Subject: Electric rod actuator for our handling and pressing stations

Hello,

We build small assembly machines and want an electric linear actuator with a push rod, to replace air cylinders where customers have no compressed air. It will push, press and lift. Our own guides take the side loads. We expect to need 5,000 a year. It is a middle-priced product: cost matters, but so does a long working life.

The stroke is 250 mm. It must push with 707 N at up to 30 mm/s, and travel at 150 mm/s when lightly loaded on a level guide. Upright, it lifts 43 kg and must hold that load when the power goes off. Expect five strokes a minute over two shifts. The rod may turn no more than 0.7 degrees either way, and lost motion at the rod must stay under 0.1 mm.

Retracted, it must fit in 480 mm of length, 75 mm of width and 140 mm of height, and weigh under 5 kg. The supply is 24 V DC, 55 W in normal running. The drive electronics sit in our cabinet. The stations are dry but dusty, so we ask for IP40.

It has to fit what we already have:
- rod end with a female M8 thread;
- four M6 threads on a 40 mm square in both the front and the rear face;
- two rows of M6 threads underneath, 30 mm apart, with the rod's axis 31 mm above that mounting plane;
- side slots for our 4 mm round magnetic switches;
- a motor unit that comes off as one piece on a NEMA 23 face (47.14 mm hole square, 38.1 mm pilot, 6.35 mm shaft).

You would be designing for our own works, a machining shop with hand assembly benches. We can pay for small dies but not for a large one, and the benches can't set clearances with shims.

Regards,
Purchasing and Engineering

---

**What the rod asks of the drive**

There are three load cases: 707 N of push at 30 mm/s, 43 kg upright (43 x 9.81 = 422 N), and 150 mm/s with little load. I allow 50 N for scraper, bushing and anti-rotation friction, so the nut should give about 757 N; I size for 765 N.

A ball screw of 4 mm lead at 90% needs 765 x 4 / (2 pi x 0.9) = 541 N mm, or 0.54 N m. With 95% in the transmission, the motor gives 0.57 N m. It turns at 450 rpm for the full push and 2,250 rpm at 150 mm/s.

A plain trapezoidal screw might hold the load without a brake. At about 35% efficiency it would need 1.39 N m, and it would run hot at five strokes a minute. An 8 mm lead doubles the motor torque to 1.14 N m; a 2 mm lead doubles the top speed to 4,500 rpm. A 56 mm two-phase stepper with 1 N m of holding torque suits the 4 mm lead without a reducer. Its torque falls with speed.

**Where the motor goes**

Motor and brake together are 115.5 mm long. In line with the screw they would make the actuator at least 510 mm long, against 480 allowed. Beside the body they would make it over 105 mm wide, against 75. So the motor lies above the body, facing rearward, and a toothed belt brings the drive down to the screw.

The belt is T5, 10 mm wide, on two 13-tooth pulleys. Its length is 2 x 57.5 + 13 x 5 = 180 mm. Centres come in steps of 2.5 mm. At 57.5 mm the motor clears the body by 57.5 - 28.2 - 25.5 = 3.8 mm, so it can drop 3 mm in its slots to fit the belt. At 55 mm it could not.

The pitch radius is 10.35 mm, so 0.57 N m pulls 55 N, or about 9 N on each of six meshed teeth. Each span is tensioned to 55 N, which puts 110 N on each shaft.

**Carrying the thrust**

The screw is held only at the rear, by a preloaded pair of 7000 angular contact bearings. Preload removes their play, which matters for the 0.1 mm of lost motion. On a push, thrust passes through the connecting shaft, the bearings, a ring nut, the bearing housing and the belt box, and reaches the body through four M6 screws at 765 / 4 = 191 N each. On a pull, four M3 screws hold the housing to the box.

At full stroke about 269 mm of screw is in compression. Counting only a 9 mm core with pinned ends, it buckles at pi² x 206,000 x 322 / 269² = 9,000 N. An acetal wear ring on the free tip runs inside the hollow rod and steadies the screw when the rod is retracted.

**A round rod that must not turn**

A flat or key on the rod would spoil the scraper's seal. The rod therefore stays round: 25 mm chromed stainless tube with a 19 mm bore for the screw. Four acetal lugs on a ring at the piston's rear end run in grooves extruded into the body's bore. They have 0.15 mm of play a side at about 21 mm radius, which is 0.41 degrees. At full stroke the lugs sit 59 mm behind the bronze bushing, middle to middle, and share stray side load with it.

The rod displaces 123 cm³ of air per stroke. A filtered M5 breather under the body passes it, so dust is not drawn past the bearings. A urethane bumper at each end meets the piston 2 mm beyond the working stroke.

**Holding 43 kg without power**

The load turns the screw with 422 x 4 / (2 pi) = 0.27 N m. Three springs of 18.5 N clamp a friction disc on two faces: 2 x 0.35 x 55.5 x 14.9 = 579 N mm, or 0.58 N m.

A brake on the screw would hold even with a broken belt, but behind the pulley it would occupy the rear face that the customer mounts by. I put it on the motor shaft, between motor and belt, where the room is free. The belt is then part of the holding path, and a broken belt or a removed motor unit frees the load. So the manual, and a label on top of the belt box, require a lock on the station's guides, or a prop, to carry the raised load whenever anyone reaches under it or takes the motor unit off. With a 2.8 mm armature and a 4.05 mm disc, ground spacers 7 mm long leave a gap of 0.15 mm, so the bench needs no shims.

**Keeping the rotor centred**

The stepper's air gap is 0.1 mm. A 608 bearing in the rear bell and a 607 in the brake case, 95 mm apart, carry the shaft. The 607 sits only 17 mm from the belt's middle. The bells locate in the stator's bore, and the brake case locates on the front bell. The shaft is 11.8 mm thick under the rotor to resist the magnetic side pull.

**Making 5,000 a year with small dies**

The long body is extruded 6063-T6. That gives bore, grooves, switch slots and foot rails in one section, and only the ends, the holes and a dowel slot are machined. A casting of that length would need the large die we can't have.

The belt box, its cover and the two motor bells are small A380 die castings, drafted, with 0.4 mm of stock on the faces that are machined. Rod cover, piston, bearing housing and pulleys are turned from 6061-T6. Armature, brake plate and the two plates that close the lower motor slots are stamped; the magnet body is sintered. The lug ring and the wear ring are moulded.

Screw with nut, bearings, belt, wound stator, rotor, brake coil, scraper, warning label and screws are bought.

**Leads**

Motor, encoder and brake each have a lead, with plugs of different families so none fits another's socket. No lead moves with the rod. The encoder reads a magnet on the shaft's end. At 800 counts a turn, one count is 4 / 800 = 0.005 mm.

**Building and servicing it**

Screw, piston, rod, housing and belt box are built as one group and slid into the body from the rear. The rod cover goes on from the front behind a retaining ring. It passes over the 24.5 mm socket, so the cover, with its scraper and bushing, can be changed with the rod end in place.

The brake is built in the open on the motor's front bell, then covered by its case. The rotor is magnetised once both bearings hold it. With the motor low, the belt has 6 mm of slack. It hooks over the flanged motor pulley, then slides onto the plain screw pulley.

**Check against the brief**

- Stroke 250 mm: met, with 2 mm before each bumper.
- 707 N at 30 mm/s: 765 - 50 = 715 N by calculation, 1% over on assumed friction; motor torque at 450 rpm and thrust to be tested.
- 150 mm/s lightly loaded: to be tested; little torque is left at 2,250 rpm, so the motor's torque curve is needed first.
- Lifting 43 kg: 422 N, inside the push rating; to be tested with it.
- Holding 43 kg: 0.58 against 0.27 N m; friction to be tested. A broken belt would drop the load; the buyer must still confirm the lock or prop.
- Five strokes a minute over two shifts: heat and life to be tested, once the screw's life is worked out from its load rating.
- Rod rotation: 0.41 degrees of play; about 0.55 is estimated under screw torque, to be tested. Grooves 0.11 mm wider would reach the 0.7 allowed, so their tolerance must be agreed with the extruder.
- Lost motion: the belt's share is about 0.04 mm; the total is to be tested. That leaves 0.06 mm, so the ball nut's play must be limited in its order.
- Size: met, 428.5 x 65 x 124 mm with the motor at the top of its slots, against 480 x 75 x 140.
- Mass: met, 4.0 kg of 5.
- 24 V, 55 W: at full push the shaft takes 0.57 x 47 = 27 W and the brake 5 W. That leaves 23 W for losses; to be tested.
- IP40: missed. The encoder cap's corners stand open by 1.8 mm beside the tie screws' heads, so a 1 mm wire can enter; the cap must fill them. The ends of the two lower motor slots show below the brake case by 0.8 mm at nominal centres, and by 1.3 mm with the motor at the top of its travel, where a 1 mm wire could enter. So a 0.5 mm steel plate under the head of each lower motor screw closes its slot from inside. The slot ends at most 3.5 + 2.25 = 5.75 mm from the screw's middle; the plate reaches 6.2 mm, or 5.95 mm with the 0.25 mm of play in its hole.
- Mounting threads (M8; M6 at 40 and 30 mm), axis height (31 mm), switch slots (4.1 mm) and NEMA 23 face (47.14, 38.1 and 6.35 mm): met.
- Small dies and no shims: met; the largest casting is 118 mm high.
- Middle price: not costed; due before release.

Two more points stay open. The brake has no wear adjuster, and checking its gap means removing the motor unit, its pulley and the case that carries the front bearing. Past a gap of about 0.35 mm the coil can't release it, so its wear life must be worked out. The rotor's centring also depends on a chain of close fits. At worst they take about 0.09 mm of the 0.1 mm air gap, and shaft bend 0.01 mm, so the brake case must fit the front bell more closely.

design.py (build123d, millimetres) builds the pieces and their assembly, and ends with product, the parts list, where each made piece names the folder of its shop programs. Its other words: bodies: what moves as one, the first standing still; joins: how the copies of a body hold; joints: a tree, each at 0 in the pose drawn; flexible: thin and springy; stops: copies that meet at the end of a range; couples: gears, screws, belts and cables; springs: their two ends; cables: drawn only; order: each copy with the way it comes from, and how far; show: about six seconds of the product at work; stands: false if it is held, hung or bolted down; mounted: what a wall, door or bench holds; yearly: how many are made in a year; spec: the ratings, loads, sizes and flows of such a product; drives: what moves each axis; tools: tool points with their payload; unit: two parts of one bought reducer or screw; tolerances: datums, sizes and fits that matter, by piece. Part 1 of 3:

FILE: design.py
"""Rod-type electric actuator, frame 32: 250 mm stroke, 4 mm lead, stepper motor and holding brake on top.

The rod runs out toward -y from the front face of the body at y = 0. Each piece is built with its
axis along its own Z and its own Y up; a name that ends in _Y is a station along the actuator.
"""

from collections import namedtuple
from math import copysign, cos, radians, sin, tan

from build123d import *


Tap = namedtuple("Tap", "d pitch depth drilled")  # thread, and the depth of its tap drill
Plain = namedtuple("Plain", "d depth")
DRILL_POINT, JIG_POINT = 140, 118  # carbide drills of lathe and mill; drills of the drill press
LEAD_IN = 0.5  # chamfer on seats, spigots and shaft ends
EDGE = 0.3  # broken edge
OUTER_DRAFT, INNER_DRAFT, PLASTIC_DRAFT = 1.2, 2.5, 0.6  # box, cover, bells and cap lean by their draft
CAST_STOCK = 0.4  # left on die-cast faces that are machined
CAST_FILLET, ROOT_FILLET = 0.8, 0.5

# ---------------------------------------------------------------- axes
STROKE, OVERTRAVEL, LEAD = 250, 2, 4
ROD_Z = 31
CENTRES = 57.5
MOTOR_Z = ROD_Z + CENTRES

# ---------------------------------------------------------------- body
BODY_L, BODY_W, BARREL_D = 376.5, 51, 52
MOUNT_PITCH, LOBE_R, NECK = 40, 5.5, 22.3
RAIL_PITCH, RAIL_FOOT, RAIL_ROOT, RAIL_H = 30, 8.8, 12, 6.5
SWITCH_AT, SWITCH_D, SWITCH_MOUTH, SWITCH_LIP = (22.9, -13.75), 4.1, 2.7, -10.7  # for 4 mm round switches
PROFILE_R = 0.4
BORE_D, KEYWAY_W, KEYWAY_TOP = 40, 6, 22
RECESS_D, RECESS_DEPTH = 45, 12  # at both ends
RING_Y, RING_T, RING_GROOVE_D, RING_GROOVE_W = 2, 1.75, 47.5, 1.85  # DIN 472, 45 x 1.75
FOOT_HOLES_Y, DOWEL_Y, DOWEL_SLOT_Y = (25, 95, 355), 60, 140
DOWEL_D, DOWEL_DEPTH, DOWEL_SLOT_L = 5, 5, 6
FACE_TAP, TIE_TAP, FOOT_TAP = Tap(6, 1, 10, 13), Tap(6, 1, 14, 17), Tap(6, 1, 8.5, 11.5)  # depths
VENT_Y, VENT_TAP = 355, Tap(5, 0.8, 5.5, 7)  # the 123 cm3 that a stroke displaces pass a filter between the rails
BREATHER_AF, BREATHER_HEAD, BREATHER_L, BREATHER_BORE = 8, 3.5, 3.4, 2.5

# ---------------------------------------------------------------- rod cover and rod
COVER_Y, COVER_END_Y, NOSE_D = 3.8, 36, 39.5
LIP_D, LIP_L = 25.5, 2.2
SEAL_D, SEAL_W, SEAL_ROOM, SEAL_GRIP, SEAL_PRESS = 31, 4, 4.2, 0.3, 0.5  # scraper 25 x 31 x 4
BUSH_D, BUSH_L, BUSH_PRESS = 32, 23, 0.08
BUMPER_D, BUMPER_BORE, BUMPER_T, BUMPER_SEAT, BUMPER_SQUEEZE = 36, 27, 4, 2, 0.1
BEAD_D, BEAD_W, BEAD_GROOVE_D, BEAD_GROOVE_W = 37, 1.1, 37.2, 1.3  # a bumper's bead snaps into a groove of its seat
ROD_D, ROD_PLAY, ROD_BORE = 25, 0.12, 19  # chrome takes 0.02 of the play and the bushing's press 0.04
ROD_THREAD, ROD_PITCH, RELIEF_D, RELIEF_W = 20, 1, 18.4, 2
ROD_TAP_DEPTH = 13.5
TIP_Y, SOCKET_L, SOCKET_D, SOCKET_AF, SOCKET_FLAT_L, SOCKET_NOSE, SOCKET_SPIGOT = -18.5, 14.5, 24.5, 22, 10, 2.2, 10
SOCKET_TAP = Tap(8, 1.25, 13, 17)  # depths
ROD_Y = TIP_Y + SOCKET_L
SHOULDER_Y = COVER_END_Y + BUMPER_T - BUMPER_SEAT + STROKE + OVERTRAVEL  # the piston's face at home
ROD_L = SHOULDER_Y - ROD_Y

# ---------------------------------------------------------------- piston and ball screw
PISTON_SPIGOT, PISTON_L, PISTON_D, PISTON_BORE = 12, 65, 39, 14
PISTON_Y = SHOULDER_Y - PISTON_SPIGOT
MAGNET_SEAT_D, MAGNET_SEAT_END, PISTON_MAGNET_D, PISTON_MAGNET_W, PISTON_MAGNET_PLAY = 32, 21.5, 39, 5, 0.2
SNAP_GROOVE_D, SNAP_GROOVE_W, SNAP_D, SNAP_T, SNAP_GAP = 30.6, 1.6, 35, 1.5, 6
# The rotation stopper is pressed on the piston's tail, 59 behind the bushing at full stroke. Its ring, widened by the press, runs clear of the bore as extruded.
STOPPER_SEAT_D, STOPPER_AF, STOPPER_L, STOPPER_PRESS, STOPPER_PLAY = 35.5, 33, 16, 0.1, 0.6
STOPPER_LUG_PLAY, STOPPER_AIR_WAY, STOPPER_END_PLAY, PISTON_TAIL = 0.3, 0.5, 0.2, 4  # air passes over the lugs
STOPPER_SEAT_END = PISTON_L - PISTON_TAIL
STOPPER_SEAT = STOPPER_SEAT_END - STOPPER_L - STOPPER_END_PLAY
NUT_D, NUT_L, NUT_NOSE, NUT_POCKET_D = 25.5, 24, 10, 25.6
NUT_Y = PISTON_Y + PISTON_L - NUT_L
NUT_LOCK_AT = 53
SCREW_D, SCREW_Y, SCREW_END_Y, JOURNAL_D, JOURNAL_L = 12, 24, 347, 8, 10  # the shaft's collar stays clear of the nut while the rear bumper gives
PIN_D, PIN_L, PIN_AT, PIN_PRESS = 3, 14, 5, 0.02  # its hole is drilled and reamed through shaft and screw together
HOLDER_AF, HOLDER_HEAD, HOLDER_SEAT_D, HOLDER_SEAT_L, HOLDER_STUD = 14, 3.5, 10, 8.2, 9
HOLDER_RELIEF_D, TIP_TAP = 4.6, Tap(6, 1, 11, 14)
WEAR_L, WEAR_HUB_D, WEAR_RIB_W, WEAR_RIBS, WEAR_PLAY, WEAR_PRESS = 8, 15.5, 3, 4, 0.4, 0.1  # shut in between the holder's head and the screw

# ---------------------------------------------------------------- thrust bearings
THRUST, MOTOR_BEARING, OUTBOARD_BEARING = (10, 26, 8), (8, 22, 7), (7, 19, 6)  # 7000, 608, 607: bore, outside, width
THRUST_FIT, BEARING_FIT = 0.01, 0.007  # m5 and k5
BALL_SHARE, RING_SHARE, RACE_PLAY, SHIELD_T = 0.28, 0.32, 0.03, 0.3  # the shares are of outside less bore
HOUSING_Y = PISTON_Y + PISTON_L + OVERTRAVEL + BUMPER_T - BUMPER_SEAT
HOUSING_PILOT_D, HOUSING_PILOT_L, HOUSING_BORE, SPIGOT_PLAY = 33, 9, 21, 0.05
HOUSING_FLANGE_L, HOUSING_PCD = RECESS_DEPTH - 0.5, 39  # four M3 draw the housing against the belt box; the body's recess only centres it
HOUSING_END_Y = BODY_L + HOUSING_PILOT_L
THRUST_Y, THRUST_PROUD = 361.5, 0.5
THRUST_END_Y = THRUST_Y + 2 * THRUST[2]
CLAMP_TAP = Tap(28, 1, 7, HOUSING_END_Y - THRUST_END_Y + THRUST_PROUD)  # the bearing stopper is a ring nut, tightened to 15 N m: 3 kN on the outer rings
CLAMP_L, CLAMP_NOSE_L, CLAMP_SLOT_W, CLAMP_SLOT_DEPTH = 9, 2, 4, 2
COLLAR_D, SPACER_D, SPACER_L, LOCK_PITCH = 14.5, 14, 3, 1
SHAFT_END_Y, SCREW_SEAT_D, SEAT_PLAY, FLAT_DEPTH = 406, 8, 0.02, 0.5

# ---------------------------------------------------------------- belt box and cover
BOX_W, BOX_H, BOX_R, BOX_BELOW = 60, 118, 5, 30
BOSS_H, BOSS_R, BOX_DEPTH, COVER_T = 9, 4.5, 16.5, 8
BOX_Y = BODY_L + BOSS_H
SEAM_Y = BOX_Y + BOX_DEPTH
BOX_MID = BOX_H / 2 - BOX_BELOW
BOX_WALL, BOX_FLOOR, COVER_FLOOR = 1.8, 4, 2.5
BOSS_CORE_AT, BOSS_CORE_L, BOSS_CORE_W, BOSS_CORE_DEPTH = 21, 19, 3.6, 9.5  # pockets that keep the boss's walls even, under the body's end
LEAD_NOTCH_L, LEAD_NOTCH_W = 5, 4  # lets a switch lead out of its groove
COVER_SCREW_X, COVER_BOSS_W, HEAD_NOTCH_W, HEAD_NOTCH_DEPTH = 25.2, 10, 11.5, 3.7
COVER_LIP_H, COVER_LIP_T, COVER_LIP_PLAY = 1.5, 1.5, 0.3
KEY_RIB_W, KEY_RIB_REACH = 3, 5  # the lip of a cover that is upside down lands on this rib of the box
REAR_BOSS_D, REAR_BOSS_L, REAR_TAP, REAR_CORE = 11.5, 14, Tap(6, 1, 10, 11.5), Plain(4.6, 11)  # blind, to keep the belt shut in
NEMA_PITCH, NEMA_PILOT, NEMA_SHAFT = 47.14, 38.1, 6.35  # NEMA 23 face
TENSION_UP, TENSION_DOWN = 0.5, 3  # travel of the motor in its slots; at the bottom the belt, hooked over the flanged pulley, slides onto the plain one
CLEAR_M2, CLEAR_M2_5, CLEAR_M3, CLEAR_M4, CLEAR_M5, CLEAR_M6 = 2.4, 2.7, 3.4, 4.5, 5.5, 6.6
SLOT_PLATE_L, SLOT_PLATE_W, SLOT_PLATE_T = 12.4, 6.4, 0.5  # under the heads of the two lower motor screws, whose slots show below the brake case
LABEL = (48, 12, 0.3)  # on top of the belt box

# ---------------------------------------------------------------- belt drive: T5 x 180 on 13 teeth
BELT_PITCH, TEETH, BELT_W, BELT_BACK, BELT_TOOTH_H, BELT_TOOTH_ROOT, BELT_TOOTH_TIP = 5, 13, 10, 1, 1.2, 2.65, 1.8
PULLEY_D, GROOVE_DEPTH, GROOVE_TOP, GROOVE_FLOOR = 19.85, 1.25, 2.96, 1.8  # DIN 7721 T5, groove form SE
PULLEY_Y, TEETH_FROM, TEETH_TO, SET_SCREW_AT = 387.5, 6.5, 17.3, 2.6
SCREW_HUB_D, MOTOR_HUB_D, MOTOR_PULLEY_L = 17, 15, 18.6
FLANGE_D, FLANGE_BORE, FLANGE_T, STAKE_D, STAKE_T = 22.4, 16.5, 0.8, 17.3, 0.5

# ---------------------------------------------------------------- motor
MOTOR_W, MOTOR_CHAMFER = 56.4, 1.5
CASE_L, FRONT_BELL_L, STACK_L, REAR_BELL_L, CAP_L = 44, 10, 35, 16.5, 10
CASE_Y = BOX_Y - CASE_L
STACK_Y = CASE_Y - FRONT_BELL_L - STACK_L
BELL_Y = STACK_Y - REAR_BELL_L
STACK_W, NOTCH_R, LUG_H, LUG_PLAY = 56, 2.8, 1.5, 0.15  # the lugs only clock the bells
REGISTER_L, REGISTER_RELIEF, REGISTER_PLAY, REGISTER_RUNOUT = 1.2, 0.5, 0.02, 0.03  # a ring on each bell centres it in the stator's honed bore
REGISTER_WALL, REGISTER_DRAFT, REGISTER_ARC, REGISTER_FOOT_D = 2, 1.5, 270, 38  # the rear ring is open at the terminal board
TIE_PITCH, TIE_L, TIE_THREAD, TIE_SHANK_D = 50, 58, 10, 2.7  # length and thread
HEAD_SEAT_R, HEAD_SEAT_DEPTH = 3.1, 1.8
CAP_R, CAP_WALL, CAP_DRAFT = 2, 1.5, 1
BELL_ROOM_W, BELL_BOSS_R, BELL_WEB, BELL_HUB_D = 52, 3.8, 2.5, 26
REAR_SEAT_FLOOR, REAR_HUB_H, REAR_BELL_HOLE, WAVE_GAP = 3, 11, 11, 1
FRONT_SPIGOT_L, FRONT_BELL_HOLE, FRONT_PAD_W, FRONT_PAD_H = 2, 17, 7, 5.5
FRONT_FLOOR = BELL_WEB - FRONT_SPIGOT_L
PLUG_WINDOW_AT, PLUG_WINDOW = (-6.25, 19.5), (25.5, 7.6)  # the motor's plug is pushed home through the closed rear bell
TONGUE_L, TONGUE_T, TONGUE_H, TONGUE_PLAY = 34, 1.5, 2, 0.2
CAP_SCREW_UP, CAP_SCREW_AT, CAP_LUG = 18, -5.2, (5, 6, 7.5)  # two flush screws on the far side
CAP_SCREW_L, CAP_HEAD_D, CAP_HEAD_H, CAP_SINK_D = 6, 3.8, 1.2, 4.4  # ISO 7046 M2 and its countersink
HOOK_UP, HOOK_T, HOOK_X, HOOK_LEG, HOOK_BARB, HOOK_H = 10, 1.3, -23.2, 2.6, 1.1, 2  # two hooks hold the cap's near side under the bell's web
HOOK_PLAY, HOOK_SHIFT = 0.15, 1.2  # the cap goes on off centre, and the screws draw it across
# The shaft runs in two bearings, 95 apart: a 608 in the rear bell, and a 607 next to the pulley, which the wave spring holds against a lip of the brake case.
# At the rotor the shaft is over three times as stiff as the magnet's side pull, and 110 N of belt pull bend it by 0.01 there.
REAR_BEARING_Y = BELL_Y + REAR_SEAT_FLOOR + WAVE_GAP
OUTBOARD_Y = BOX_Y - OUTBOARD_BEARING[2]
ROTOR_D, AIR_GAP, ROTOR_L, ROTOR_WAIST, ROTOR_TEETH, ROTOR_SEAT_D, ROTOR_PRESS = 35, 0.1, 31, 3, 50, 11.8, 0.02
SHAFT_NECK_D, SHAFT_NECK_Y = 8.5, CASE_Y - 1  # through the brake's magnet body
STATOR_BORE = ROTOR_D + 2 * AIR_GAP
REGISTER_D, REGISTER_CAST_D = STATOR_BORE - REGISTER_PLAY, STATOR_BORE + 2 * CAST_STOCK
POLES, YOKE_APOTHEM, POLE_W, SHOE_R, SHOE_GAP, TOOTH_GAP, TOOTH_DEPTH = 8, 24.5, 7, 19, 2.2, 1.2, 0.8
FORMER_T, END_TURN, COIL_FROM, COIL_TO, COIL_BUILD = 0.5, 4, 19.4, 24.2, 2.6
LEAD_BOARD_AT, LEAD_BOARD = (-3, 19.4), (32, 9.8, 1)
HEADER_AT, HEADER, HEADER_PITCH, MOTOR_PLUG, MOTOR_PLUG_OUT = (-11, 19.3), (12.4, 5.75, 7), 2.5, (10.7, 4.1, 7.8), 2.8  # JST XH, 4 ways

# ---------------------------------------------------------------- brake: built in the open on the front bell, then covered by its case
CASE_BORE, CASE_ROOM, PILOT_L, CASE_LIP_D = 48, 37, 1.5, 17  # the lip inside the pilot is the outboard bearing's shoulder
CASE_SCREW_AT, CASE_SCREW_L, CASE_SCREW_GRIP, CASE_SINK_D = (15, 23.5), 35, 30, 6
MAGNET_L, MAGNET_D, MAGNET_BORE, MAGNET_PILOT_L = 20, 47.5, 9.5, 1.2
POLE_Y = CASE_Y + FRONT_SPIGOT_L + MAGNET_L
POCKET_IN, POCKET_OUT, POCKET_DEPTH, WIRE_WAY_W = 23, 35, 16, 7
BRAKE_PCD, POST_ANGLE, SPRING_ANGLE, BRAKE_SCREW_L = 41.5, 90, 30, 35
# The coil, hot and at 21.6 V, pulls about 150 N across the gap, 100 N across 0.25 and the springs' 55 N across 0.35.
# Ground spacers and armature and a faced disc keep a new gap between 0.1 and 0.2; a feeler gauge reaches it while the case is off.
BRAKE_GAP, PLATE_D, PLATE_T, PLATE_BORE, ARMATURE_BORE = 0.15, 47, 2.8, 23, MAGNET_BORE
POST_D, POST_PLAY, POST_L = 5, 0.2, 7
DISC_D, DISC_T, DISC_STOCK, LINING_BORE, LINING_H = 35, POST_L - PLATE_T - BRAKE_GAP, 0.3, 24, 0.3
DISC_Y = POLE_Y + POST_L - DISC_T
SPRING_D, SPRING_WIRE, SPRING_COILS, SPRING_FREE, SPRING_POCKET = 4, 0.6, 11, 17, Plain(4.4, 10.8)
SPRING_L = SPRING_POCKET.depth + BRAKE_GAP
HUB_D, HUB_AF, HUB_NOSE_D, HUB_BORE, HUB_PLAY, HUB_CLEAR = 16, 12, 10.5, 7.03, 0.2, 0.75
HUB_SPACER_D, HUB_SPACER_L = 10, 3
HUB_Y = DISC_Y + HUB_CLEAR  # the hub lies between a shoulder of the shaft and the outboard bearing's spacer
HUB_L = OUTBOARD_Y - HUB_SPACER_L - HUB_Y
KEY_W, KEY_L, KEY_SEAT, KEY_WAY = 2, 8, 1.2, 1  # DIN 6885 A 2 x 2 x 8
KEY_Y = HUB_Y + HUB_L / 2
BRAKE_LEAD_D, BRAKE_LEAD_Y, BRAKE_LEAD_L, BRAKE_PLUG = 3.5, 350.5, 25, (5.5, 8, 15)  # JST SM, 2 ways
LEAD_GATE_W, LEAD_GATE_L, GROMMET_SQUEEZE, GROMMET_COLLAR = 5, 12.5, 0.1, (22.2, 23.6)  # an open notch in the case's far side; the collar's faces from the axis

# ---------------------------------------------------------------- encoder and leads
BOARD_W, BOARD_H, BOARD_T, BOARD_R, BOARD_HOLES, BOARD_POST_D, BOARD_POST_H = 37, 31, 1.6, 2, (30, 24), 5.5, 4.4
BOARD_PAD_D, BOARD_PAD_H = 5, 2  # inside the rear bell, over the ends of the posts' holes
BOARD_Y = BELL_Y - BOARD_POST_H - BOARD_T
SOCKET_SIZE, PLUG_SIZE, PLUG_OUT, PLUG_PITCH, PLUG_GRIP = (8, 4.25, 2.9), (7, 5, 2), 2, 1.0, 0.04  # JST SH, 6 ways
SOCKET_UP = BOARD_H / 2 - 1
SHAFT_Y, TARGET_D, TARGET_L, TARGET_SEAT = 279, 6, 2.5, 1.5
LEAD_D, LEAD_RISE, LEAD_BEND, BARB_D, BARB_L = 4.6, 32.4, 3.5, 5.6, 0.8
MOTOR_LEAD_Y, ENCODER_LEAD_Y, ENCODER_LEAD_X, DOGLEG = 289.5, 274.6, 5.8, 30
ELBOW_END_Y, SHEATH_Y, LEAD_END_Y = 303.5, 324, 353  # both leads are drawn cut short: each runs on to a plug of its own kind
MOTOR_CORE_D, ENCODER_CORE_D, CORE_BEND, ENCODER_LOOP = 1.3, 0.8, 4, (20.1, 22.4)  # the cores' slack lies under the cap


# ================================================================ holes: (mouth, direction, size)
def square(pitch):
    return [(x * pitch / 2, y * pitch / 2) for x, y in ((1, 1), (-1, 1), (-1, -1), (1, -1))]


def polar(r, angle):
    return r * cos(radians(angle)), r * sin(radians(angle))


def bolt_circle(d, count, start):
    return [polar(d / 2, start + k * 360 / count) for k in range(count)]


def radial(r, angle, z, size):
    return (*polar(r, angle), z), (*polar(-1, angle), 0), size


UP, DOWN = (0, 0, 1), (0, 0, -1)
COVER_SCREWS = [(x, y) for y in (0, CENTRES) for x in (COVER_SCREW_X, -COVER_SCREW_X)]
BOARD_SCREWS = [(x * BOARD_HOLES[0], y * BOARD_HOLES[1]) for x, y in square(1)]
CAP_SCREWS = (CAP_SCREW_UP, -CAP_SCREW_UP)
CASE_SCREWS = [(2 * x * CASE_SCREW_AT[0], 2 * y * CASE_SCREW_AT[1]) for x, y in square(1)]
HOUSING_SCREWS = bolt_circle(HOUSING_PCD, 4, 45)
BRAKE_POSTS = bolt_circle(BRAKE_PCD, 3, POST_ANGLE)
BRAKE_SPRINGS = bolt_circle(BRAKE_PCD, 3, SPRING_ANGLE)
BELL_POSTS = bolt_circle(BRAKE_PCD, 3, POST_ANGLE + 180)  # the posts as the front bell sees them
SET_ANGLES = (90, 0)  # the first set screw bears on the flat

BODY_END_HOLES = [((*p, 0), UP, FACE_TAP) for p in square(MOUNT_PITCH)] + [((*p, BODY_L), DOWN, TIE_TAP) for p in square(MOUNT_PITCH)]
BODY_FOOT_HOLES = [((x * RAIL_PITCH / 2, -ROD_Z, y), (0, 1, 0), FOOT_TAP) for y in FOOT_HOLES_Y for x in (1, -1)]
BODY_VENT_HOLES = [((0, -BODY_W / 2, VENT_Y), (0, 1, 0), VENT_TAP)]
PISTON_HOLES = [radial(STOPPER_SEAT_D / 2, 90, NUT_LOCK_AT, Tap(4, 0.7, 7, 8.5))]
SHAFT_PIN_HOLES = [radial(COLLAR_D / 2, 90, PIN_AT, Plain(PIN_D - PIN_PRESS, COLLAR_D + 1.5))]
HOUSING_HOLES = [((*p, BODY_L - HOUSING_Y), DOWN, Tap(3, 0.5, 8, 9.5)) for p in HOUSING_SCREWS]
BOX_HOLES = [((*p, BOSS_H + BOX_DEPTH), DOWN, Tap(5, 0.8, 9.5, 12)) for p in COVER_SCREWS]
COVER_HOLES = [((*p, COVER_T), DOWN, REAR_TAP) for p in square(MOUNT_PITCH)]
SCREW_PULLEY_HOLES = [radial(SCREW_HUB_D / 2, a, SET_SCREW_AT, Tap(3, 0.5, 6, 7)) for a in SET_ANGLES]
MOTOR_PULLEY_HOLES = [radial(MOTOR_HUB_D / 2, a, SET_SCREW_AT, Tap(3, 0.5, 6, 7)) for a in SET_ANGLES]
CASE_MOTOR_HOLES = [((*p, CASE_L), DOWN, Tap(4, 0.7, 10, 12.5)) for p in square(NEMA_PITCH)]
CASE_SCREW_HOLES = [((*p, 0), UP, Plain(CLEAR_M3, CASE_SCREW_GRIP + 0.5)) for p in CASE_SCREWS]
MAGNET_HOLES = [((*p, 0), UP, Plain(CLEAR_M3, MAGNET_L + 0.5)) for p in BRAKE_POSTS] + [((*p, 0), UP, SPRING_POCKET) for p in BRAKE_SPRINGS]
BELL_TIE_HOLES = [((*p, FRONT_BELL_L + LUG_H), DOWN, Tap(3, 0.5, 13, 14)) for p in square(TIE_PITCH)]
BELL_CASE_HOLES = [((*p, 0), UP, Tap(3, 0.5, FRONT_PAD_H + 1.2, FRONT_PAD_H + 2.2)) for p in CASE_SCREWS]
BELL_BRAKE_HOLES = [((*p, -FRONT_SPIGOT_L), UP, Tap(3, 0.5, FRONT_SPIGOT_L + FRONT_PAD_H + 1.2, FRONT_SPIGOT_L + FRONT_PAD_H + 2.2)) for p in BELL_POSTS]
REAR_BELL_HOLES = (
    [((*p, -BOARD_POST_H), UP, Tap(2.5, 0.45, 6, 7)) for p in BOARD_SCREWS]
    + [((MOTOR_W / 2 - CAP_WALL, y, CAP_SCREW_AT), (-1, 0, 0), Tap(2, 0.4, 6, 7)) for y in CAP_SCREWS]
    + [radial(MOTOR_W / 2, 90, MOTOR_LEAD_Y - BELL_Y, Plain(LEAD_D, 4))]
)


# ================================================================ turned outlines: (diameter, z, chamfer), front to rear
def chamfered(corners):
    """The (diameter, z) points of an outline, with 45 degree chamfers at the corners that name one."""
    points = []
    for k, (d, z, *size) in enumerate(corners):
        if not size:
            points.append((d, z))
            continue
        for nd, nz, *_ in (corners[k - 1], corners[k + 1]):
            run = max(abs(nd - d) / 2, abs(nz - z))
            points.append((round(d + (nd - d) * size[0] / run, 3), round(z + (nz - z) * size[0] / run, 3)))
    return points


def sleeve(outside, inside=None):
    """Outer and inner outline of a turned piece, with their end chamfers worked out against each other."""
    inside = inside or [(0, outside[0][1]), (0, outside[-1][1])]
    return chamfered([inside[0][:2], *outside, inside[-1][:2]])[1:-1], chamfered([outside[0][:2], *inside, outside[-1][:2]])[1:-1]


def rod_cover_outline():
    length, flange, d = COVER_END_Y - COVER_Y, RECESS_DEPTH - COVER_Y, RECESS_D - SPIGOT_PLAY
    seat, recess = LIP_L + SEAL_ROOM, length - BUMPER_SEAT
    return sleeve(
        [(d, 0, EDGE), (d, flange, LEAD_IN), (NOSE_D, flange), (NOSE_D, length, LEAD_IN)],
        [(LIP_D, 0, EDGE), (LIP_D, LIP_L), (SEAL_D, LIP_L), (SEAL_D, seat), (BUSH_D, seat), (BUSH_D, recess, LEAD_IN), (BUMPER_D, recess), (BUMPER_D, length, EDGE)],
    )


def bushing_outline():
    d = BUSH_D + BUSH_PRESS
    return sleeve([(d, 0, EDGE), (d, BUSH_L, EDGE)], [(ROD_D, 0, EDGE), (ROD_D, BUSH_L, LEAD_IN)])


def rod_outline():
    d, rear = ROD_D - ROD_PLAY, ROD_L - ROD_TAP_DEPTH
    return sleeve(
        [(d, 0, EDGE), (d, ROD_L, EDGE)],
        [(ROD_THREAD, 0, EDGE), (ROD_THREAD, ROD_TAP_DEPTH), (ROD_BORE, ROD_TAP_DEPTH), (ROD_BORE, rear), (ROD_THREAD, rear), (ROD_THREAD, ROD_L, EDGE)],
    )


def socket_outline():
    return sleeve([(SOCKET_AF, 0), (SOCKET_D, SOCKET_NOSE), (SOCKET_D, SOCKET_L, EDGE), (ROD_THREAD, SOCKET_L), (ROD_THREAD, SOCKET_L + SOCKET_SPIGOT, 0.8)])


def piston_outline():
    pocket, seat_d = PISTON_L - NUT_L, MAGNET_SEAT_D - PISTON_MAGNET_PLAY
    thread = pocket - NUT_NOSE - 2 * RELIEF_W
    return sleeve(
        [(ROD_THREAD, 0, 0.8), (ROD_THREAD, PISTON_SPIGOT), (seat_d, PISTON_SPIGOT, EDGE), (seat_d, MAGNET_SEAT_END), (PISTON_D, MAGNET_SEAT_END, LEAD_IN), (PISTON_D, STOPPER_SEAT, EDGE),
         (STOPPER_SEAT_D, STOPPER_SEAT), (STOPPER_SEAT_D, STOPPER_SEAT_END, LEAD_IN), (seat_d, STOPPER_SEAT_END), (seat_d, PISTON_L, LEAD_IN)],
        [(PISTON_BORE, 0), (PISTON_BORE, thread), (ROD_THREAD - ROD_PITCH, thread), (ROD_THREAD - ROD_PITCH, pocket, 0.8), (NUT_POCKET_D, pocket), (NUT_POCKET_D, PISTON_L, LEAD_IN)],
    )


def holder_outline():
    shoulder, corners = HOLDER_HEAD + HOLDER_SEAT_L, round(HOLDER_AF / cos(radians(30)), 1)
    return sleeve([(corners, 0), (corners, HOLDER_HEAD), (HOLDER_SEAT_D, HOLDER_HEAD), (HOLDER_SEAT_D, shoulder, EDGE), (TIP_TAP.d, shoulder), (TIP_TAP.d, shoulder + HOLDER_STUD, 0.7)])


def connecting_shaft_outline():
    shoulder, seat, end = (y - SCREW_END_Y for y in (THRUST_Y, PULLEY_Y, SHAFT_END_Y))
    journal, d, thread = THRUST[0] + THRUST_FIT, SCREW_SEAT_D - SEAT_PLAY, THRUST_END_Y - SCREW_END_Y
    return sleeve([(COLLAR_D, 0, EDGE), (COLLAR_D, shoulder, EDGE), (journal, shoulder), (journal, thread), (THRUST[0], thread), (THRUST[0], seat, 0.6), (d, seat), (d, end, LEAD_IN)])


def housing_outline():
    flange, face, seat, end = (y - HOUSING_Y for y in (BODY_L - HOUSING_FLANGE_L, BODY_L, THRUST_Y, HOUSING_END_Y))
    d, pilot, core, mouth = RECESS_D - SPIGOT_PLAY, HOUSING_PILOT_D - SPIGOT_PLAY, tap_drill(CLAMP_TAP), end - CLAMP_TAP.drilled
    return sleeve(
        [(NOSE_D, 0, LEAD_IN), (NOSE_D, flange), (d, flange, LEAD_IN), (d, face, EDGE), (pilot, face), (pilot, end, LEAD_IN)],
        [(BUMPER_D, 0, EDGE), (BUMPER_D, BUMPER_SEAT), (HOUSING_BORE, BUMPER_SEAT, EDGE), (HOUSING_BORE, seat), (THRUST[1], seat), (THRUST[1], mouth - LEAD_IN), (core, mouth), (core, end, 0.8)],
    )


def bearing_stopper_outline():
    nose = THRUST[1] - 2 * SPIGOT_PLAY
    return sleeve([(nose, 0, EDGE), (nose, CLAMP_NOSE_L), (CLAMP_TAP.d, CLAMP_NOSE_L, 0.7), (CLAMP_TAP.d, CLAMP_L, 0.7)], [(HOUSING_BORE, 0, EDGE), (HOUSING_BORE, CLAMP_L, EDGE)])


def screw_pulley_outline():
    return sleeve([(SCREW_HUB_D, 0, EDGE), (SCREW_HUB_D, TEETH_FROM), (PULLEY_D, TEETH_FROM), (PULLEY_D, TEETH_TO, EDGE)], [(SCREW_SEAT_D, 0, EDGE), (SCREW_SEAT_D, TEETH_TO)])


def motor_pulley_outline():
    """As it is once its two rims are rolled over the flanges."""
    a, b = TEETH_FROM - FLANGE_T, TEETH_TO + FLANGE_T
    return sleeve(
        [(MOTOR_HUB_D, 0, EDGE), (MOTOR_HUB_D, a - STAKE_T), (STAKE_D, a - STAKE_T), (STAKE_D, a), (FLANGE_BORE, a), (FLANGE_BORE, TEETH_FROM), (PULLEY_D, TEETH_FROM),
         (PULLEY_D, TEETH_TO), (FLANGE_BORE, TEETH_TO), (FLANGE_BORE, b), (STAKE_D, b), (STAKE_D, MOTOR_PULLEY_L)],
        [(NEMA_SHAFT, 0, EDGE), (NEMA_SHAFT, MOTOR_PULLEY_L)],
    )


def magnet_body_outline():
    end, pilot = MAGNET_L + MAGNET_PILOT_L, FRONT_BELL_HOLE - SPIGOT_PLAY
    return sleeve([(MAGNET_D, 0, EDGE), (MAGNET_D, MAGNET_L, LEAD_IN), (pilot, MAGNET_L), (pilot, end, EDGE)], [(MAGNET_BORE, 0), (MAGNET_BORE, end)])


def case_outline():
    """Its outside is the square extrusion, which lies within the first diameter."""
    end, pilot, corners = CASE_L + PILOT_L, NEMA_PILOT - SPIGOT_PLAY, 80
    return sleeve(
        [(corners, 0), (corners, CASE_L), (pilot, CASE_L), (pilot, end, LEAD_IN)],
        [(CASE_BORE, 0, LEAD_IN), (CASE_BORE, CASE_ROOM), (OUTBOARD_BEARING[1], CASE_ROOM, LEAD_IN), (OUTBOARD_BEARING[1], CASE_L), (CASE_LIP_D, CASE_L), (CASE_LIP_D, end, EDGE)],
    )


def hub_outline():
    """The cone runs down past the flats of the square, and leads the friction disc on."""
    cone = HUB_L - (HUB_D - HUB_NOSE_D) / 2
    return sleeve([(HUB_D, 0, EDGE), (HUB_D, cone), (HUB_NOSE_D, HUB_L)], [(HUB_BORE, 0, 0.2), (HUB_BORE, HUB_L)])


def motor_shaft_outline():
    rear, neck, hub, seat, end = (y - SHAFT_Y for y in (REAR_BEARING_Y + MOTOR_BEARING[2], SHAFT_NECK_Y, HUB_Y, PULLEY_Y, SHAFT_END_Y))
    journal, middle = MOTOR_BEARING[0] + BEARING_FIT, ROTOR_SEAT_D + ROTOR_PRESS
    outboard, d = OUTBOARD_BEARING[0] + BEARING_FIT, NEMA_SHAFT - SEAT_PLAY
    return sleeve([(journal, 0, EDGE), (journal, rear), (middle, rear, EDGE), (middle, neck, EDGE), (SHAFT_NECK_D, neck), (SHAFT_NECK_D, hub),
                   (outboard, hub), (outboard, seat), (d, seat), (d, end, LEAD_IN)])


SHAFT_FLAT = (PULLEY_Y + 0.5 - SCREW_END_Y, SHAFT_END_Y - SCREW_END_Y, SCREW_SEAT_D / 2 - FLAT_DEPTH)  # from, to, height over the axis
MOTOR_FLAT = (PULLEY_Y + 0.5 - SHAFT_Y, SHAFT_END_Y - SHAFT_Y, NEMA_SHAFT / 2 - FLAT_DEPTH)
KEY_FLOOR, KEY_TOP = OUTBOARD_BEARING[0] / 2 - KEY_SEAT, OUTBOARD_BEARING[0] / 2 + KEY_WAY  # heights over the axis
SOCKET_RELIEF = (RELIEF_D, SOCKET_L, SOCKET_L + RELIEF_W)  # grooves: floor diameter, from, to
PISTON_RELIEF = (RELIEF_D, PISTON_SPIGOT - RELIEF_W, PISTON_SPIGOT)
SNAP_GROOVE = (SNAP_GROOVE_D, MAGNET_SEAT_END - PISTON_MAGNET_W - SNAP_GROOVE_W, MAGNET_SEAT_END - PISTON_MAGNET_W)
TAIL_GROOVE = (SNAP_GROOVE_D, STOPPER_SEAT_END, STOPPER_SEAT_END + SNAP_GROOVE_W)
HOLDER_RELIEF = (HOLDER_RELIEF_D, HOLDER_HEAD + HOLDER_SEAT_L, HOLDER_HEAD + HOLDER_SEAT_L + RELIEF_W)
COVER_BEAD_GROOVE = (BEAD_GROOVE_D, COVER_END_Y - COVER_Y - BUMPER_SEAT, COVER_END_Y - COVER_Y - BUMPER_SEAT + BEAD_GROOVE_W)
HOUSING_BEAD_GROOVE = (BEAD_GROOVE_D, BUMPER_SEAT - BEAD_GROOVE_W, BUMPER_SEAT)
NUT_TAP_DEPTH = NUT_NOSE + RELIEF_W


# ================================================================ sketches and cutters that several pieces share
def half_section(outside, inside=()):
    with BuildSketch(Plane.XZ) as section:
        with BuildLine():
            Polyline([(d / 2, z) for d, z in [*outside, *reversed(inside)]], close=True)
        make_face()
    return section.sketch


def ring_section(bore, d, z0, z1):
    return half_section([(d, z0), (d, z1)], [(bore, z0), (bore, z1)])


def groove_section(floor_d, z0, z1):
    return ring_section(floor_d, BOX_W, z0, z1)


def drill_point(d, angle=DRILL_POINT):
    return d / 2 / tan(radians(angle / 2))


def tap_drill(tap):
    return round((tap.d - tap.pitch) * 20) / 20


def drilled(holes, point=JIG_POINT):
    """The room that drill, countersink and tap take out."""
    tools = []
    for mouth, direction, size in holes:
        if isinstance(size, Tap):
            core = tap_drill(size)
            steps = [(size.d + size.pitch / 2, 0), (size.d, size.pitch / 4), (size.d, size.depth), (core, size.depth), (core, size.drilled), (0, size.drilled + drill_point(core, point))]
        else:
            steps = [(size.d, 0), (size.d, size.depth), (0, size.depth + drill_point(size.d, point))]
        with BuildPart() as tool:
            revolve(half_section([(0, 0), *steps]), Axis.Z)
        tools.append(Plane(origin=mouth, z_dir=direction) * tool.part.solid())
    return tools


def corner_pads(r):
    """The four corners of the motor's square, each rounded about its tie screw."""
    with BuildSketch() as pads:
        with Locations(*square(TIE_PITCH + 2 * (8 - r))):
            RectangleRounded(16, 16, r)
    return pads.sketch


def motor_square():
    with BuildSketch() as outline:
        Rectangle(MOTOR_W, MOTOR_W)
        chamfer(outline.vertices(), MOTOR_CHAMFER)
    return outline.sketch


def at_height(sketch, z):
    return Plane.XY.offset(z) * sketch


# ================================================================ cylinder
def body_section():
    half, lobe = BODY_W / 2, MOUNT_PITCH / 2
    with BuildSketch() as section:
        Circle(BARREL_D / 2)
        with Locations(*square(MOUNT_PITCH)):
            Circle(LOBE_R)
        Rectangle(2 * NECK, 2 * NECK)
        with Locations((0, (SWITCH_LIP - lobe) / 2)):
            Rectangle(BODY_W, lobe + SWITCH_LIP)
        Rectangle(BODY_W, BODY_W + 1, mode=Mode.INTERSECT)
        with Locations((0, half + 1), (0, -half - 1)):
            Rectangle(RAIL_PITCH, 2, mode=Mode.SUBTRACT)
        with Locations((RAIL_PITCH / 2, -ROD_Z), (-RAIL_PITCH / 2, -ROD_Z)):
            Polygon((-RAIL_FOOT / 2, 0), (RAIL_FOOT / 2, 0), (RAIL_ROOT / 2, RAIL_H), (RAIL_ROOT / 2, 2 * RAIL_H), (-RAIL_ROOT / 2, 2 * RAIL_H), (-RAIL_ROOT / 2, RAIL_H), align=None)
        with Locations(SWITCH_AT, (-SWITCH_AT[0], SWITCH_AT[1])):
            Circle(SWITCH_D / 2, mode=Mode.SUBTRACT)
        with Locations((half, SWITCH_AT[1]), (-half, SWITCH_AT[1])):
            Rectangle(2 * (half - SWITCH_AT[0]), SWITCH_MOUTH, mode=Mode.SUBTRACT)
        lips = section.vertices().filter_by(lambda v: abs(v.X) > half - 2 and SWITCH_AT[1] - SWITCH_MOUTH < v.Y < SWITCH_LIP + 0.1 and (abs(v.X) > half - 0.1 or v.Y > SWITCH_LIP - 0.1))
        fillet(lips + section.vertices().group_by(Axis.Y)[0], PROFILE_R)
        Circle(BORE_D / 2, mode=Mode.SUBTRACT)
        with PolarLocations(0, 2, angular_range=180):
            RectangleRounded(2 * KEYWAY_TOP, KEYWAY_W, PROFILE_R, mode=Mode.SUBTRACT)
    return section.sketch


def body_recess(depth):
    return chamfered([(BODY_W, 0), (RECESS_D, 0, EDGE), (RECESS_D, depth), (0, depth)])[1:]


def make_body():
    with BuildPart() as body:
        extrude(body_section(), BODY_L)
        revolve(half_section([(0, 0), *body_recess(RECESS_DEPTH)]), Axis.Z, mode=Mode.SUBTRACT)
        revolve(half_section([(d, BODY_L - z) for d, z in [(0, 0), *body_recess(RECESS_DEPTH)]]), Axis.Z, mode=Mode.SUBTRACT)
        revolve(ring_section(BORE_D, RING_GROOVE_D, RING_Y, RING_Y + RING_GROOVE_W), Axis.Z, mode=Mode.SUBTRACT)
        add(drilled(BODY_END_HOLES + BODY_FOOT_HOLES + BODY_VENT_HOLES, DRILL_POINT), mode=Mode.SUBTRACT)
        with BuildSketch(Plane.XZ.offset(ROD_Z)):
            with Locations((RAIL_PITCH / 2, DOWEL_Y)):
                Circle(DOWEL_D / 2)
            with Locations((RAIL_PITCH / 2, DOWEL_SLOT_Y)):
                SlotOverall(DOWEL_SLOT_L, DOWEL_D, rotation=90)
        extrude(amount=-DOWEL_DEPTH, mode=Mode.SUBTRACT)
    return body.part


def make_rod_cover():
    with BuildPart() as cover:
        revolve(half_section(*rod_cover_outline()), Axis.Z)
        revolve(ring_section(0, *COVER_BEAD_GROOVE), Axis.Z, mode=Mode.SUBTRACT)
    return cover.part


def make_bushing():
    with BuildPart() as bushing:
        revolve(half_section(*bushing_outline()), Axis.Z)
    return bushing.part


def make_bumper():
    with BuildPart() as bumper:
        d = BUMPER_D + BUMPER_SQUEEZE
        revolve(half_section(*sleeve([(BEAD_D, 0, LEAD_IN), (BEAD_D, BEAD_W), (d, BEAD_W), (d, BUMPER_T, LEAD_IN)], [(BUMPER_BORE, 0), (BUMPER_BORE, BUMPER_T, LEAD_IN)])), Axis.Z)
    return bumper.part


def make_rod():
    with BuildPart() as rod:
        revolve(half_section(*rod_outline()), Axis.Z)
    return rod.part


def make_socket():
    with BuildPart() as socket:
        revolve(half_section(*socket_outline()), Axis.Z)
        revolve(groove_section(*SOCKET_RELIEF), Axis.Z, mode=Mode.SUBTRACT)
        with BuildSketch():
            Circle(SOCKET_D)
            Rectangle(SOCKET_AF, SOCKET_AF, mode=Mode.SUBTRACT)
        extrude(amount=SOCKET_FLAT_L, mode=Mode.SUBTRACT)
        add(drilled([((0, 0, 0), UP, SOCKET_TAP)], DRILL_POINT), mode=Mode.SUBTRACT)
    return socket.part


def make_piston():
    with BuildPart() as piston:
        revolve(half_section(*piston_outline()), Axis.Z)
        for groove in (PISTON_RELIEF, SNAP_GROOVE, TAIL_GROOVE):
            revolve(groove_section(*groove), Axis.Z, mode=Mode.SUBTRACT)
        with BuildSketch(Plane.XY.offset(PISTON_L - NUT_L)):
            Circle(ROD_THREAD / 2)
        extrude(amount=-NUT_TAP_DEPTH, mode=Mode.SUBTRACT)
        with BuildSketch(Plane.XY.offset(STOPPER_SEAT)):
            Circle(PISTON_D)
            Rectangle(STOPPER_AF, STOPPER_AF, rotation=45, mode=Mode.SUBTRACT)
        extrude(amount=STOPPER_SEAT_END - STOPPER_SEAT, mode=Mode.SUBTRACT)
        add(drilled(PISTON_HOLES), mode=Mode.SUBTRACT)
    return piston.part


def make_rotation_stopper():
    half = STOPPER_L / 2
    with BuildPart() as stopper:
        with BuildSketch():
            Circle((BORE_D - STOPPER_PLAY) / 2)
        extrude(amount=half, taper=PLASTIC_DRAFT)
        with BuildSketch():
            with PolarLocations(KEYWAY_TOP - STOPPER_AIR_WAY, 4):
                RectangleRounded(KEYWAY_TOP - STOPPER_SEAT_D / 2, KEYWAY_W - STOPPER_LUG_PLAY, 0.5, align=(Align.MAX, Align.CENTER))
        extrude(amount=half, taper=PLASTIC_DRAFT)
        with BuildSketch():
            Circle((STOPPER_SEAT_D - STOPPER_PRESS) / 2)
            Rectangle(STOPPER_AF - STOPPER_PRESS, STOPPER_AF - STOPPER_PRESS, rotation=45, mode=Mode.INTERSECT)
        extrude(amount=half, mode=Mode.SUBTRACT)
        chamfer(stopper.faces().sort_by(Axis.Z)[-1].inner_wires().edges(), LEAD_IN)
        mirror(about=Plane.XY)
    return stopper.part


def make_wear_ring():
    bore = HOLDER_SEAT_D - WEAR_PRESS
    with BuildPart() as ring:
        with BuildSketch():
            Circle(WEAR_HUB_D / 2)
            with PolarLocations(0, WEAR_RIBS // 2, 180 / WEAR_RIBS, 180):
                Rectangle(ROD_D, WEAR_RIB_W)  # air passes between the ribs; the gate's vestige lies there too, on the hub
            Circle((ROD_BORE - WEAR_PLAY) / 2, mode=Mode.INTERSECT)
        extrude(amount=WEAR_L / 2, both=True, taper=PLASTIC_DRAFT)
        with BuildSketch():
            Circle(bore / 2)
        extrude(amount=WEAR_L / 2, both=True, mode=Mode.SUBTRACT)
    return ring.part


def make_wear_ring_holder():
    with BuildPart() as holder:
        revolve(half_section(*holder_outline()), Axis.Z)
        revolve(groove_section(*HOLDER_RELIEF), Axis.Z, mode=Mode.SUBTRACT)
        with BuildSketch():
            RegularPolygon(HOLDER_AF / 2, 6, major_radius=False)
        extrude(amount=HOLDER_HEAD + HOLDER_SEAT_L + HOLDER_STUD, mode=Mode.INTERSECT)
    return holder.part


def flat_cutter(z0, z1, height):
    with BuildSketch(Plane.XY.offset(z0)) as cutter:
        with Locations((0, height)):
            Rectangle(SCREW_D, SCREW_D, align=(Align.CENTER, Align.MIN))
    return cutter.sketch, z1 - z0


JOURNAL_BORE = Plain(JOURNAL_D, JOURNAL_L + 1.5)

def make_connecting_shaft():
    with BuildPart() as shaft:
        revolve(half_section(*connecting_shaft_outline()), Axis.Z)
        revolve(half_section([(0, 0), (JOURNAL_D + 2 * EDGE, 0), (0, JOURNAL_D / 2 + EDGE)]), Axis.Z, mode=Mode.SUBTRACT)
        add(drilled([((0, 0, 0), UP, JOURNAL_BORE)], DRILL_POINT) + drilled(SHAFT_PIN_HOLES), mode=Mode.SUBTRACT)
        extrude(*flat_cutter(*SHAFT_FLAT), mode=Mode.SUBTRACT)
    return shaft.part


def make_bearing_housing():
    with BuildPart() as housing:
        revolve(half_section(*housing_outline()), Axis.Z)
        revolve(ring_section(0, *HOUSING_BEAD_GROOVE), Axis.Z, mode=Mode.SUBTRACT)
        with BuildSketch(Plane.XY.offset(HOUSING_END_Y - HOUSING_Y)):
            Circle(CLAMP_TAP.d / 2)
        extrude(amount=-CLAMP_TAP.depth, mode=Mode.SUBTRACT)
        add(drilled(HOUSING_HOLES), mode=Mode.SUBTRACT)
    return housing.part


def make_bearing_stopper():
    with BuildPart() as stopper:
        revolve(half_section(*bearing_stopper_outline()), Axis.Z)
        with BuildSketch(Plane.XY.offset(CLAMP_L)):  # slots for a peg spanner
            Rectangle(2 * CLAMP_TAP.d, CLAMP_SLOT_W)
        extrude(amount=-CLAMP_SLOT_DEPTH, mode=Mode.SUBTRACT)
    return stopper.part


# ================================================================ belt drive
def box_outline(inset=0.0):
    with BuildSketch() as outline:
        with Locations((0, BOX_MID)):
            RectangleRounded(BOX_W - 2 * inset, BOX_H - 2 * inset, BOX_R - inset)
    return outline.sketch


def side_pads(width):
    """A round-nosed pad about each cover screw, running out through the side."""
    with BuildSketch() as pads:
        with Locations(*[(x * (1 + width / 2 / COVER_SCREW_X), y) for x, y in COVER_SCREWS]):
            SlotOverall(2 * width, width)
    return pads.sketch


def box_room(inset, pad_w):
    with BuildSketch() as room:
        add(box_outline(inset))
        add(side_pads(pad_w), mode=Mode.SUBTRACT)
        fillet(room.vertices().filter_by(lambda v: abs(v.X) > BOX_W / 2 - inset - 0.01 and min(abs(v.Y), abs(v.Y - CENTRES)) < pad_w), 1.6)
        with Locations((0, -BOX_BELOW)):
            SlotOverall(2 * KEY_RIB_REACH, KEY_RIB_W, rotation=90, mode=Mode.SUBTRACT)
        fillet(room.vertices().filter_by(lambda v: abs(v.X) < KEY_RIB_W and v.Y < inset - BOX_BELOW + 0.01), 1.5)
    return room.sketch


def tension_slot(d):
    with BuildSketch() as slot:
        with Locations((0, CENTRES + (TENSION_UP - TENSION_DOWN) / 2)):
            SlotCenterToCenter(TENSION_UP + TENSION_DOWN, d, rotation=90)
    return slot.sketch


def belt_box_casting(stock=CAST_STOCK):
    floor, rim = BOSS_H + BOX_FLOOR, BOSS_H + BOX_DEPTH
    with BuildPart() as box:
        extrude(at_height(box_outline(), rim), -BOX_DEPTH, taper=OUTER_DRAFT)
        with BuildSketch(Plane.XY.offset(BOSS_H)):
            RectangleRounded(BODY_W + 0.3, BODY_W + 0.3, BOSS_R)
        extrude(amount=-BOSS_H - stock, taper=OUTER_DRAFT + 0.4)
        fillet(box.faces().filter_by(Plane.XY).sort_by(Axis.Z)[1].inner_wires().edges(), ROOT_FILLET)
        extrude(at_height(box_room(BOX_WALL, COVER_BOSS_W), rim), floor - rim, taper=INNER_DRAFT - 0.5, mode=Mode.SUBTRACT)
        fillet(box.edges().filter_by_position(Axis.Z, floor - 0.01, floor + 0.01), CAST_FILLET)
        with BuildSketch(Plane.XY.offset(-stock)):  # the two notches for switch leads
            with Locations((BODY_W / 2, SWITCH_AT[1]), (-BODY_W / 2, SWITCH_AT[1])):
                SlotOverall(2 * LEAD_NOTCH_W + 1, LEAD_NOTCH_W + 0.3)
        extrude(amount=LEAD_NOTCH_L + stock, taper=INNER_DRAFT, mode=Mode.SUBTRACT)
        fillet(box.edges().filter_by_position(Axis.Z, LEAD_NOTCH_L - 0.01, LEAD_NOTCH_L + 0.01).filter_by(lambda e: min(abs(v.X) for v in e.vertices()) < BODY_W / 2 - 1), LEAD_NOTCH_W / 2 - 0.4)
        with BuildSketch(Plane.XY.offset(floor)):  # cored holes, which widen toward the front
            Circle(HOUSING_PILOT_D / 2 - 2 * CAST_STOCK)
            add(tension_slot(NEMA_PILOT - 2 * CAST_STOCK))
            with Locations(*square(MOUNT_PITCH)):
                Circle(CLEAR_M6 / 2)
            with Locations(*HOUSING_SCREWS):
                Circle(CLEAR_M3 / 2)
            with Locations(*square(NEMA_PITCH)):
                add(tension_slot(CLEAR_M4))
        extrude(amount=-floor - stock, taper=-INNER_DRAFT + 0.5, mode=Mode.SUBTRACT)
        with BuildSketch(Plane.XY.offset(BOSS_CORE_DEPTH)):
            with PolarLocations(BOSS_CORE_AT, 4):
                SlotOverall(BOSS_CORE_L, BOSS_CORE_W, rotation=90)
        extrude(amount=-BOSS_CORE_DEPTH - stock, taper=-INNER_DRAFT - 1, mode=Mode.SUBTRACT)
        fillet(box.edges().filter_by_position(Axis.Z, BOSS_CORE_DEPTH - 0.01, BOSS_CORE_DEPTH + 0.01), CAST_FILLET)
    return box.part


def make_belt_box():
    through = BOSS_H + BOX_FLOOR + CAST_FILLET
    with BuildPart() as box:
        add(belt_box_casting(stock=0))
        revolve(half_section([(0, 0), (HOUSING_PILOT_D + 2 * LEAD_IN, 0), (HOUSING_PILOT_D, LEAD_IN), (HOUSING_PILOT_D, through), (0, through)]), Axis.Z, mode=Mode.SUBTRACT)
        extrude(at_height(tension_slot(NEMA_PILOT), BOSS_H), BOX_FLOOR, mode=Mode.SUBTRACT)
        add(drilled(BOX_HOLES, DRILL_POINT), mode=Mode.SUBTRACT)
    return box.part


def belt_cover_casting():
    lip_in, floor = BOX_WALL + COVER_LIP_PLAY + COVER_LIP_T, COVER_T - COVER_FLOOR
    with BuildPart() as cover:
        extrude(box_outline(), COVER_T, taper=OUTER_DRAFT + 0.5)
        with BuildSketch():
            with Locations((0, BOX_MID)):
                RectangleRounded(BOX_W - 2 * lip_in, BOX_H - 2 * lip_in, 2)
            add(side_pads(HEAD_NOTCH_W + 2 * COVER_FLOOR), mode=Mode.SUBTRACT)
            with Locations(*[(x * (1 + REAR_BOSS_D / MOUNT_PITCH), y) for x, y in square(MOUNT_PITCH)]):
                SlotOverall(2 * REAR_BOSS_D + 0.6, REAR_BOSS_D + 0.6, mode=Mode.SUBTRACT)
            with Locations(*[(x * (1 + REAR_BOSS_D / MOUNT_PITCH), y - REAR_BOSS_D / 2) for x, y in square(MOUNT_PITCH) if y < 0]):
                Rectangle(2 * REAR_BOSS_D + 0.6, REAR_BOSS_D, mode=Mode.SUBTRACT)
            offset(amount=-2)
            offset(amount=2)  # rounds its corners
        extrude(amount=floor, taper=INNER_DRAFT + 1, mode=Mode.SUBTRACT)
        fillet(cover.edges().filter_by_position(Axis.Z, floor - 0.01, floor + 0.01), CAST_FILLET)
        with BuildSketch(Plane.XY.offset(COVER_T)):  # notches for the screw heads
            add(side_pads(HEAD_NOTCH_W + 0.5))
        extrude(amount=-HEAD_NOTCH_DEPTH, taper=INNER_DRAFT + 1, mode=Mode.SUBTRACT)
        seat = COVER_T - HEAD_NOTCH_DEPTH
        fillet(cover.edges().filter_by_position(Axis.Z, seat - 0.01, seat + 0.01).filter_by(lambda e: abs(e.center().X) < BOX_W / 2 - 1), ROOT_FILLET)
        with BuildSketch():  # the lip that centres it in the box
            add(box_outline(BOX_WALL + COVER_LIP_PLAY))
            with Locations((0, BOX_MID)):
                RectangleRounded(BOX_W - 2 * lip_in, BOX_H - 2 * lip_in, 2, mode=Mode.SUBTRACT)
            with Locations((0, -BOX_BELOW), (0, CENTRES)):
                Rectangle(BOX_W, 2 * HEAD_NOTCH_W, mode=Mode.SUBTRACT)
            with Locations((0, 0)):
                Rectangle(BOX_W, 2 * BOX_BELOW, mode=Mode.SUBTRACT)
        extrude(amount=-COVER_LIP_H)
        with BuildSketch():  # bosses for the M6 holes of the rear face
            with Locations(*square(MOUNT_PITCH)):
                Circle(REAR_BOSS_D / 2)
        extrude(amount=COVER_T - REAR_BOSS_L, taper=INNER_DRAFT)
        with BuildSketch(Plane.XY.offset(COVER_T - HEAD_NOTCH_DEPTH)):
            with Locations(*COVER_SCREWS):
                Circle(CLEAR_M5 / 2)
        extrude(amount=HEAD_NOTCH_DEPTH - COVER_T, taper=-INNER_DRAFT - 1, mode=Mode.SUBTRACT)
        with BuildSketch(Plane.XY.offset(COVER_T)):  # cored leads for the tap drill
            with Locations(*square(MOUNT_PITCH)):
                Circle(REAR_CORE.d / 2)
        extrude(amount=-REAR_CORE.depth, taper=INNER_DRAFT, mode=Mode.SUBTRACT)
    return cover.part


def make_belt_cover():
    with BuildPart() as cover:
        add(belt_cover_casting())
        add(drilled(COVER_HOLES), mode=Mode.SUBTRACT)
    return cover.part


def pulley_grooves():
    r, flare = PULLEY_D / 2, (GROOVE_TOP - GROOVE_FLOOR) / 2 / GROOVE_DEPTH
    with BuildSketch(Plane.XY.offset(TEETH_FROM)) as grooves:
        with PolarLocations(r, TEETH):
            Polygon((-GROOVE_DEPTH, -GROOVE_FLOOR / 2), (0.2, -GROOVE_TOP / 2 - 0.2 * flare), (0.2, GROOVE_TOP / 2 + 0.2 * flare), (-GROOVE_DEPTH, GROOVE_FLOOR / 2), align=None)
    return grooves.sketch


def make_screw_pulley():
    with BuildPart() as pulley:
        revolve(half_section(*screw_pulley_outline()), Axis.Z)
        extrude(pulley_grooves(), TEETH_TO - TEETH_FROM, mode=Mode.SUBTRACT)
        add(drilled(SCREW_PULLEY_HOLES), mode=Mode.SUBTRACT)
    return pulley.part


def make_motor_pulley(outline=None):
    with BuildPart() as pulley:
        revolve(half_section(*(outline or motor_pulley_outline())), Axis.Z)
        extrude(pulley_grooves(), TEETH_TO - TEETH_FROM, mode=Mode.SUBTRACT)
        add(drilled(MOTOR_PULLEY_HOLES), mode=Mode.SUBTRACT)
    return pulley.part


def make_pulley_flange():
    with BuildPart() as flange:
        with BuildSketch():
            Circle(FLANGE_D / 2)
            Circle(FLANGE_BORE / 2, mode=Mode.SUBTRACT)
        extrude(amount=FLANGE_T)
    return flange.part


def make_slot_plate():
    """Both ends are alike, so that it covers the slot whichever way up it lies."""
    with BuildPart() as plate:
        with BuildSketch():
            SlotOverall(SLOT_PLATE_L, SLOT_PLATE_W, rotation=90)
            Circle(CLEAR_M4 / 2, mode=Mode.SUBTRACT)
        extrude(amount=SLOT_PLATE_T)
    return plate.part


# ================================================================ brake
def make_brake_case():
    with BuildPart() as case:
        extrude(motor_square(), CASE_L + PILOT_L)
        revolve(half_section(*case_outline()), Axis.Z, mode=Mode.INTERSECT)
        add(drilled(CASE_MOTOR_HOLES + CASE_SCREW_HOLES, DRILL_POINT), mode=Mode.SUBTRACT)
        with BuildSketch(Plane.XY.offset(CASE_L)):
            with Locations(*CASE_SCREWS):
                Circle(CASE_SINK_D / 2)
        extrude(amount=CASE_SCREW_GRIP - CASE_L, mode=Mode.SUBTRACT)
        with BuildSketch():  # the notch for the brake's lead
            with Locations((MOTOR_W / 2, 0)):
                Rectangle(MOTOR_W / 2, LEAD_GATE_W)
        extrude(amount=LEAD_GATE_L, mode=Mode.SUBTRACT)
    return case.part


def coil_pocket():
    with BuildSketch() as pocket:
        Circle(POCKET_OUT / 2)
        with Locations((POCKET_OUT / 2, 0)):
            Rectangle(POCKET_OUT / 2, WIRE_WAY_W)
        Circle(POCKET_IN / 2, mode=Mode.SUBTRACT)
    return pocket.sketch


def make_magnet_body():
    with BuildPart() as magnet:
        revolve(half_section(*magnet_body_outline()), Axis.Z)
        extrude(coil_pocket(), POCKET_DEPTH, mode=Mode.SUBTRACT)
        add(drilled(MAGNET_HOLES), mode=Mode.SUBTRACT)
    return magnet.part


def brake_plate_outline(notch, bore):
    with BuildSketch() as outline:
        Circle(PLATE_D / 2)
        with PolarLocations(BRAKE_PCD / 2 + notch, 3, POST_ANGLE):
            SlotCenterToCenter(2 * notch, notch, mode=Mode.SUBTRACT)
        fillet(outline.vertices().filter_by(lambda v: abs(Vector(v).length - PLATE_D / 2) < 0.01), 1)
        Circle(bore / 2, mode=Mode.SUBTRACT)
    return outline.sketch


def make_armature():
    with BuildPart() as armature:
        extrude(brake_plate_outline(POST_D + POST_PLAY, ARMATURE_BORE), PLATE_T)
    return armature.part


def make_brake_plate():
    with BuildPart() as plate:
        extrude(brake_plate_outline(CLEAR_M3, PLATE_BORE), PLATE_T)
    return plate.part
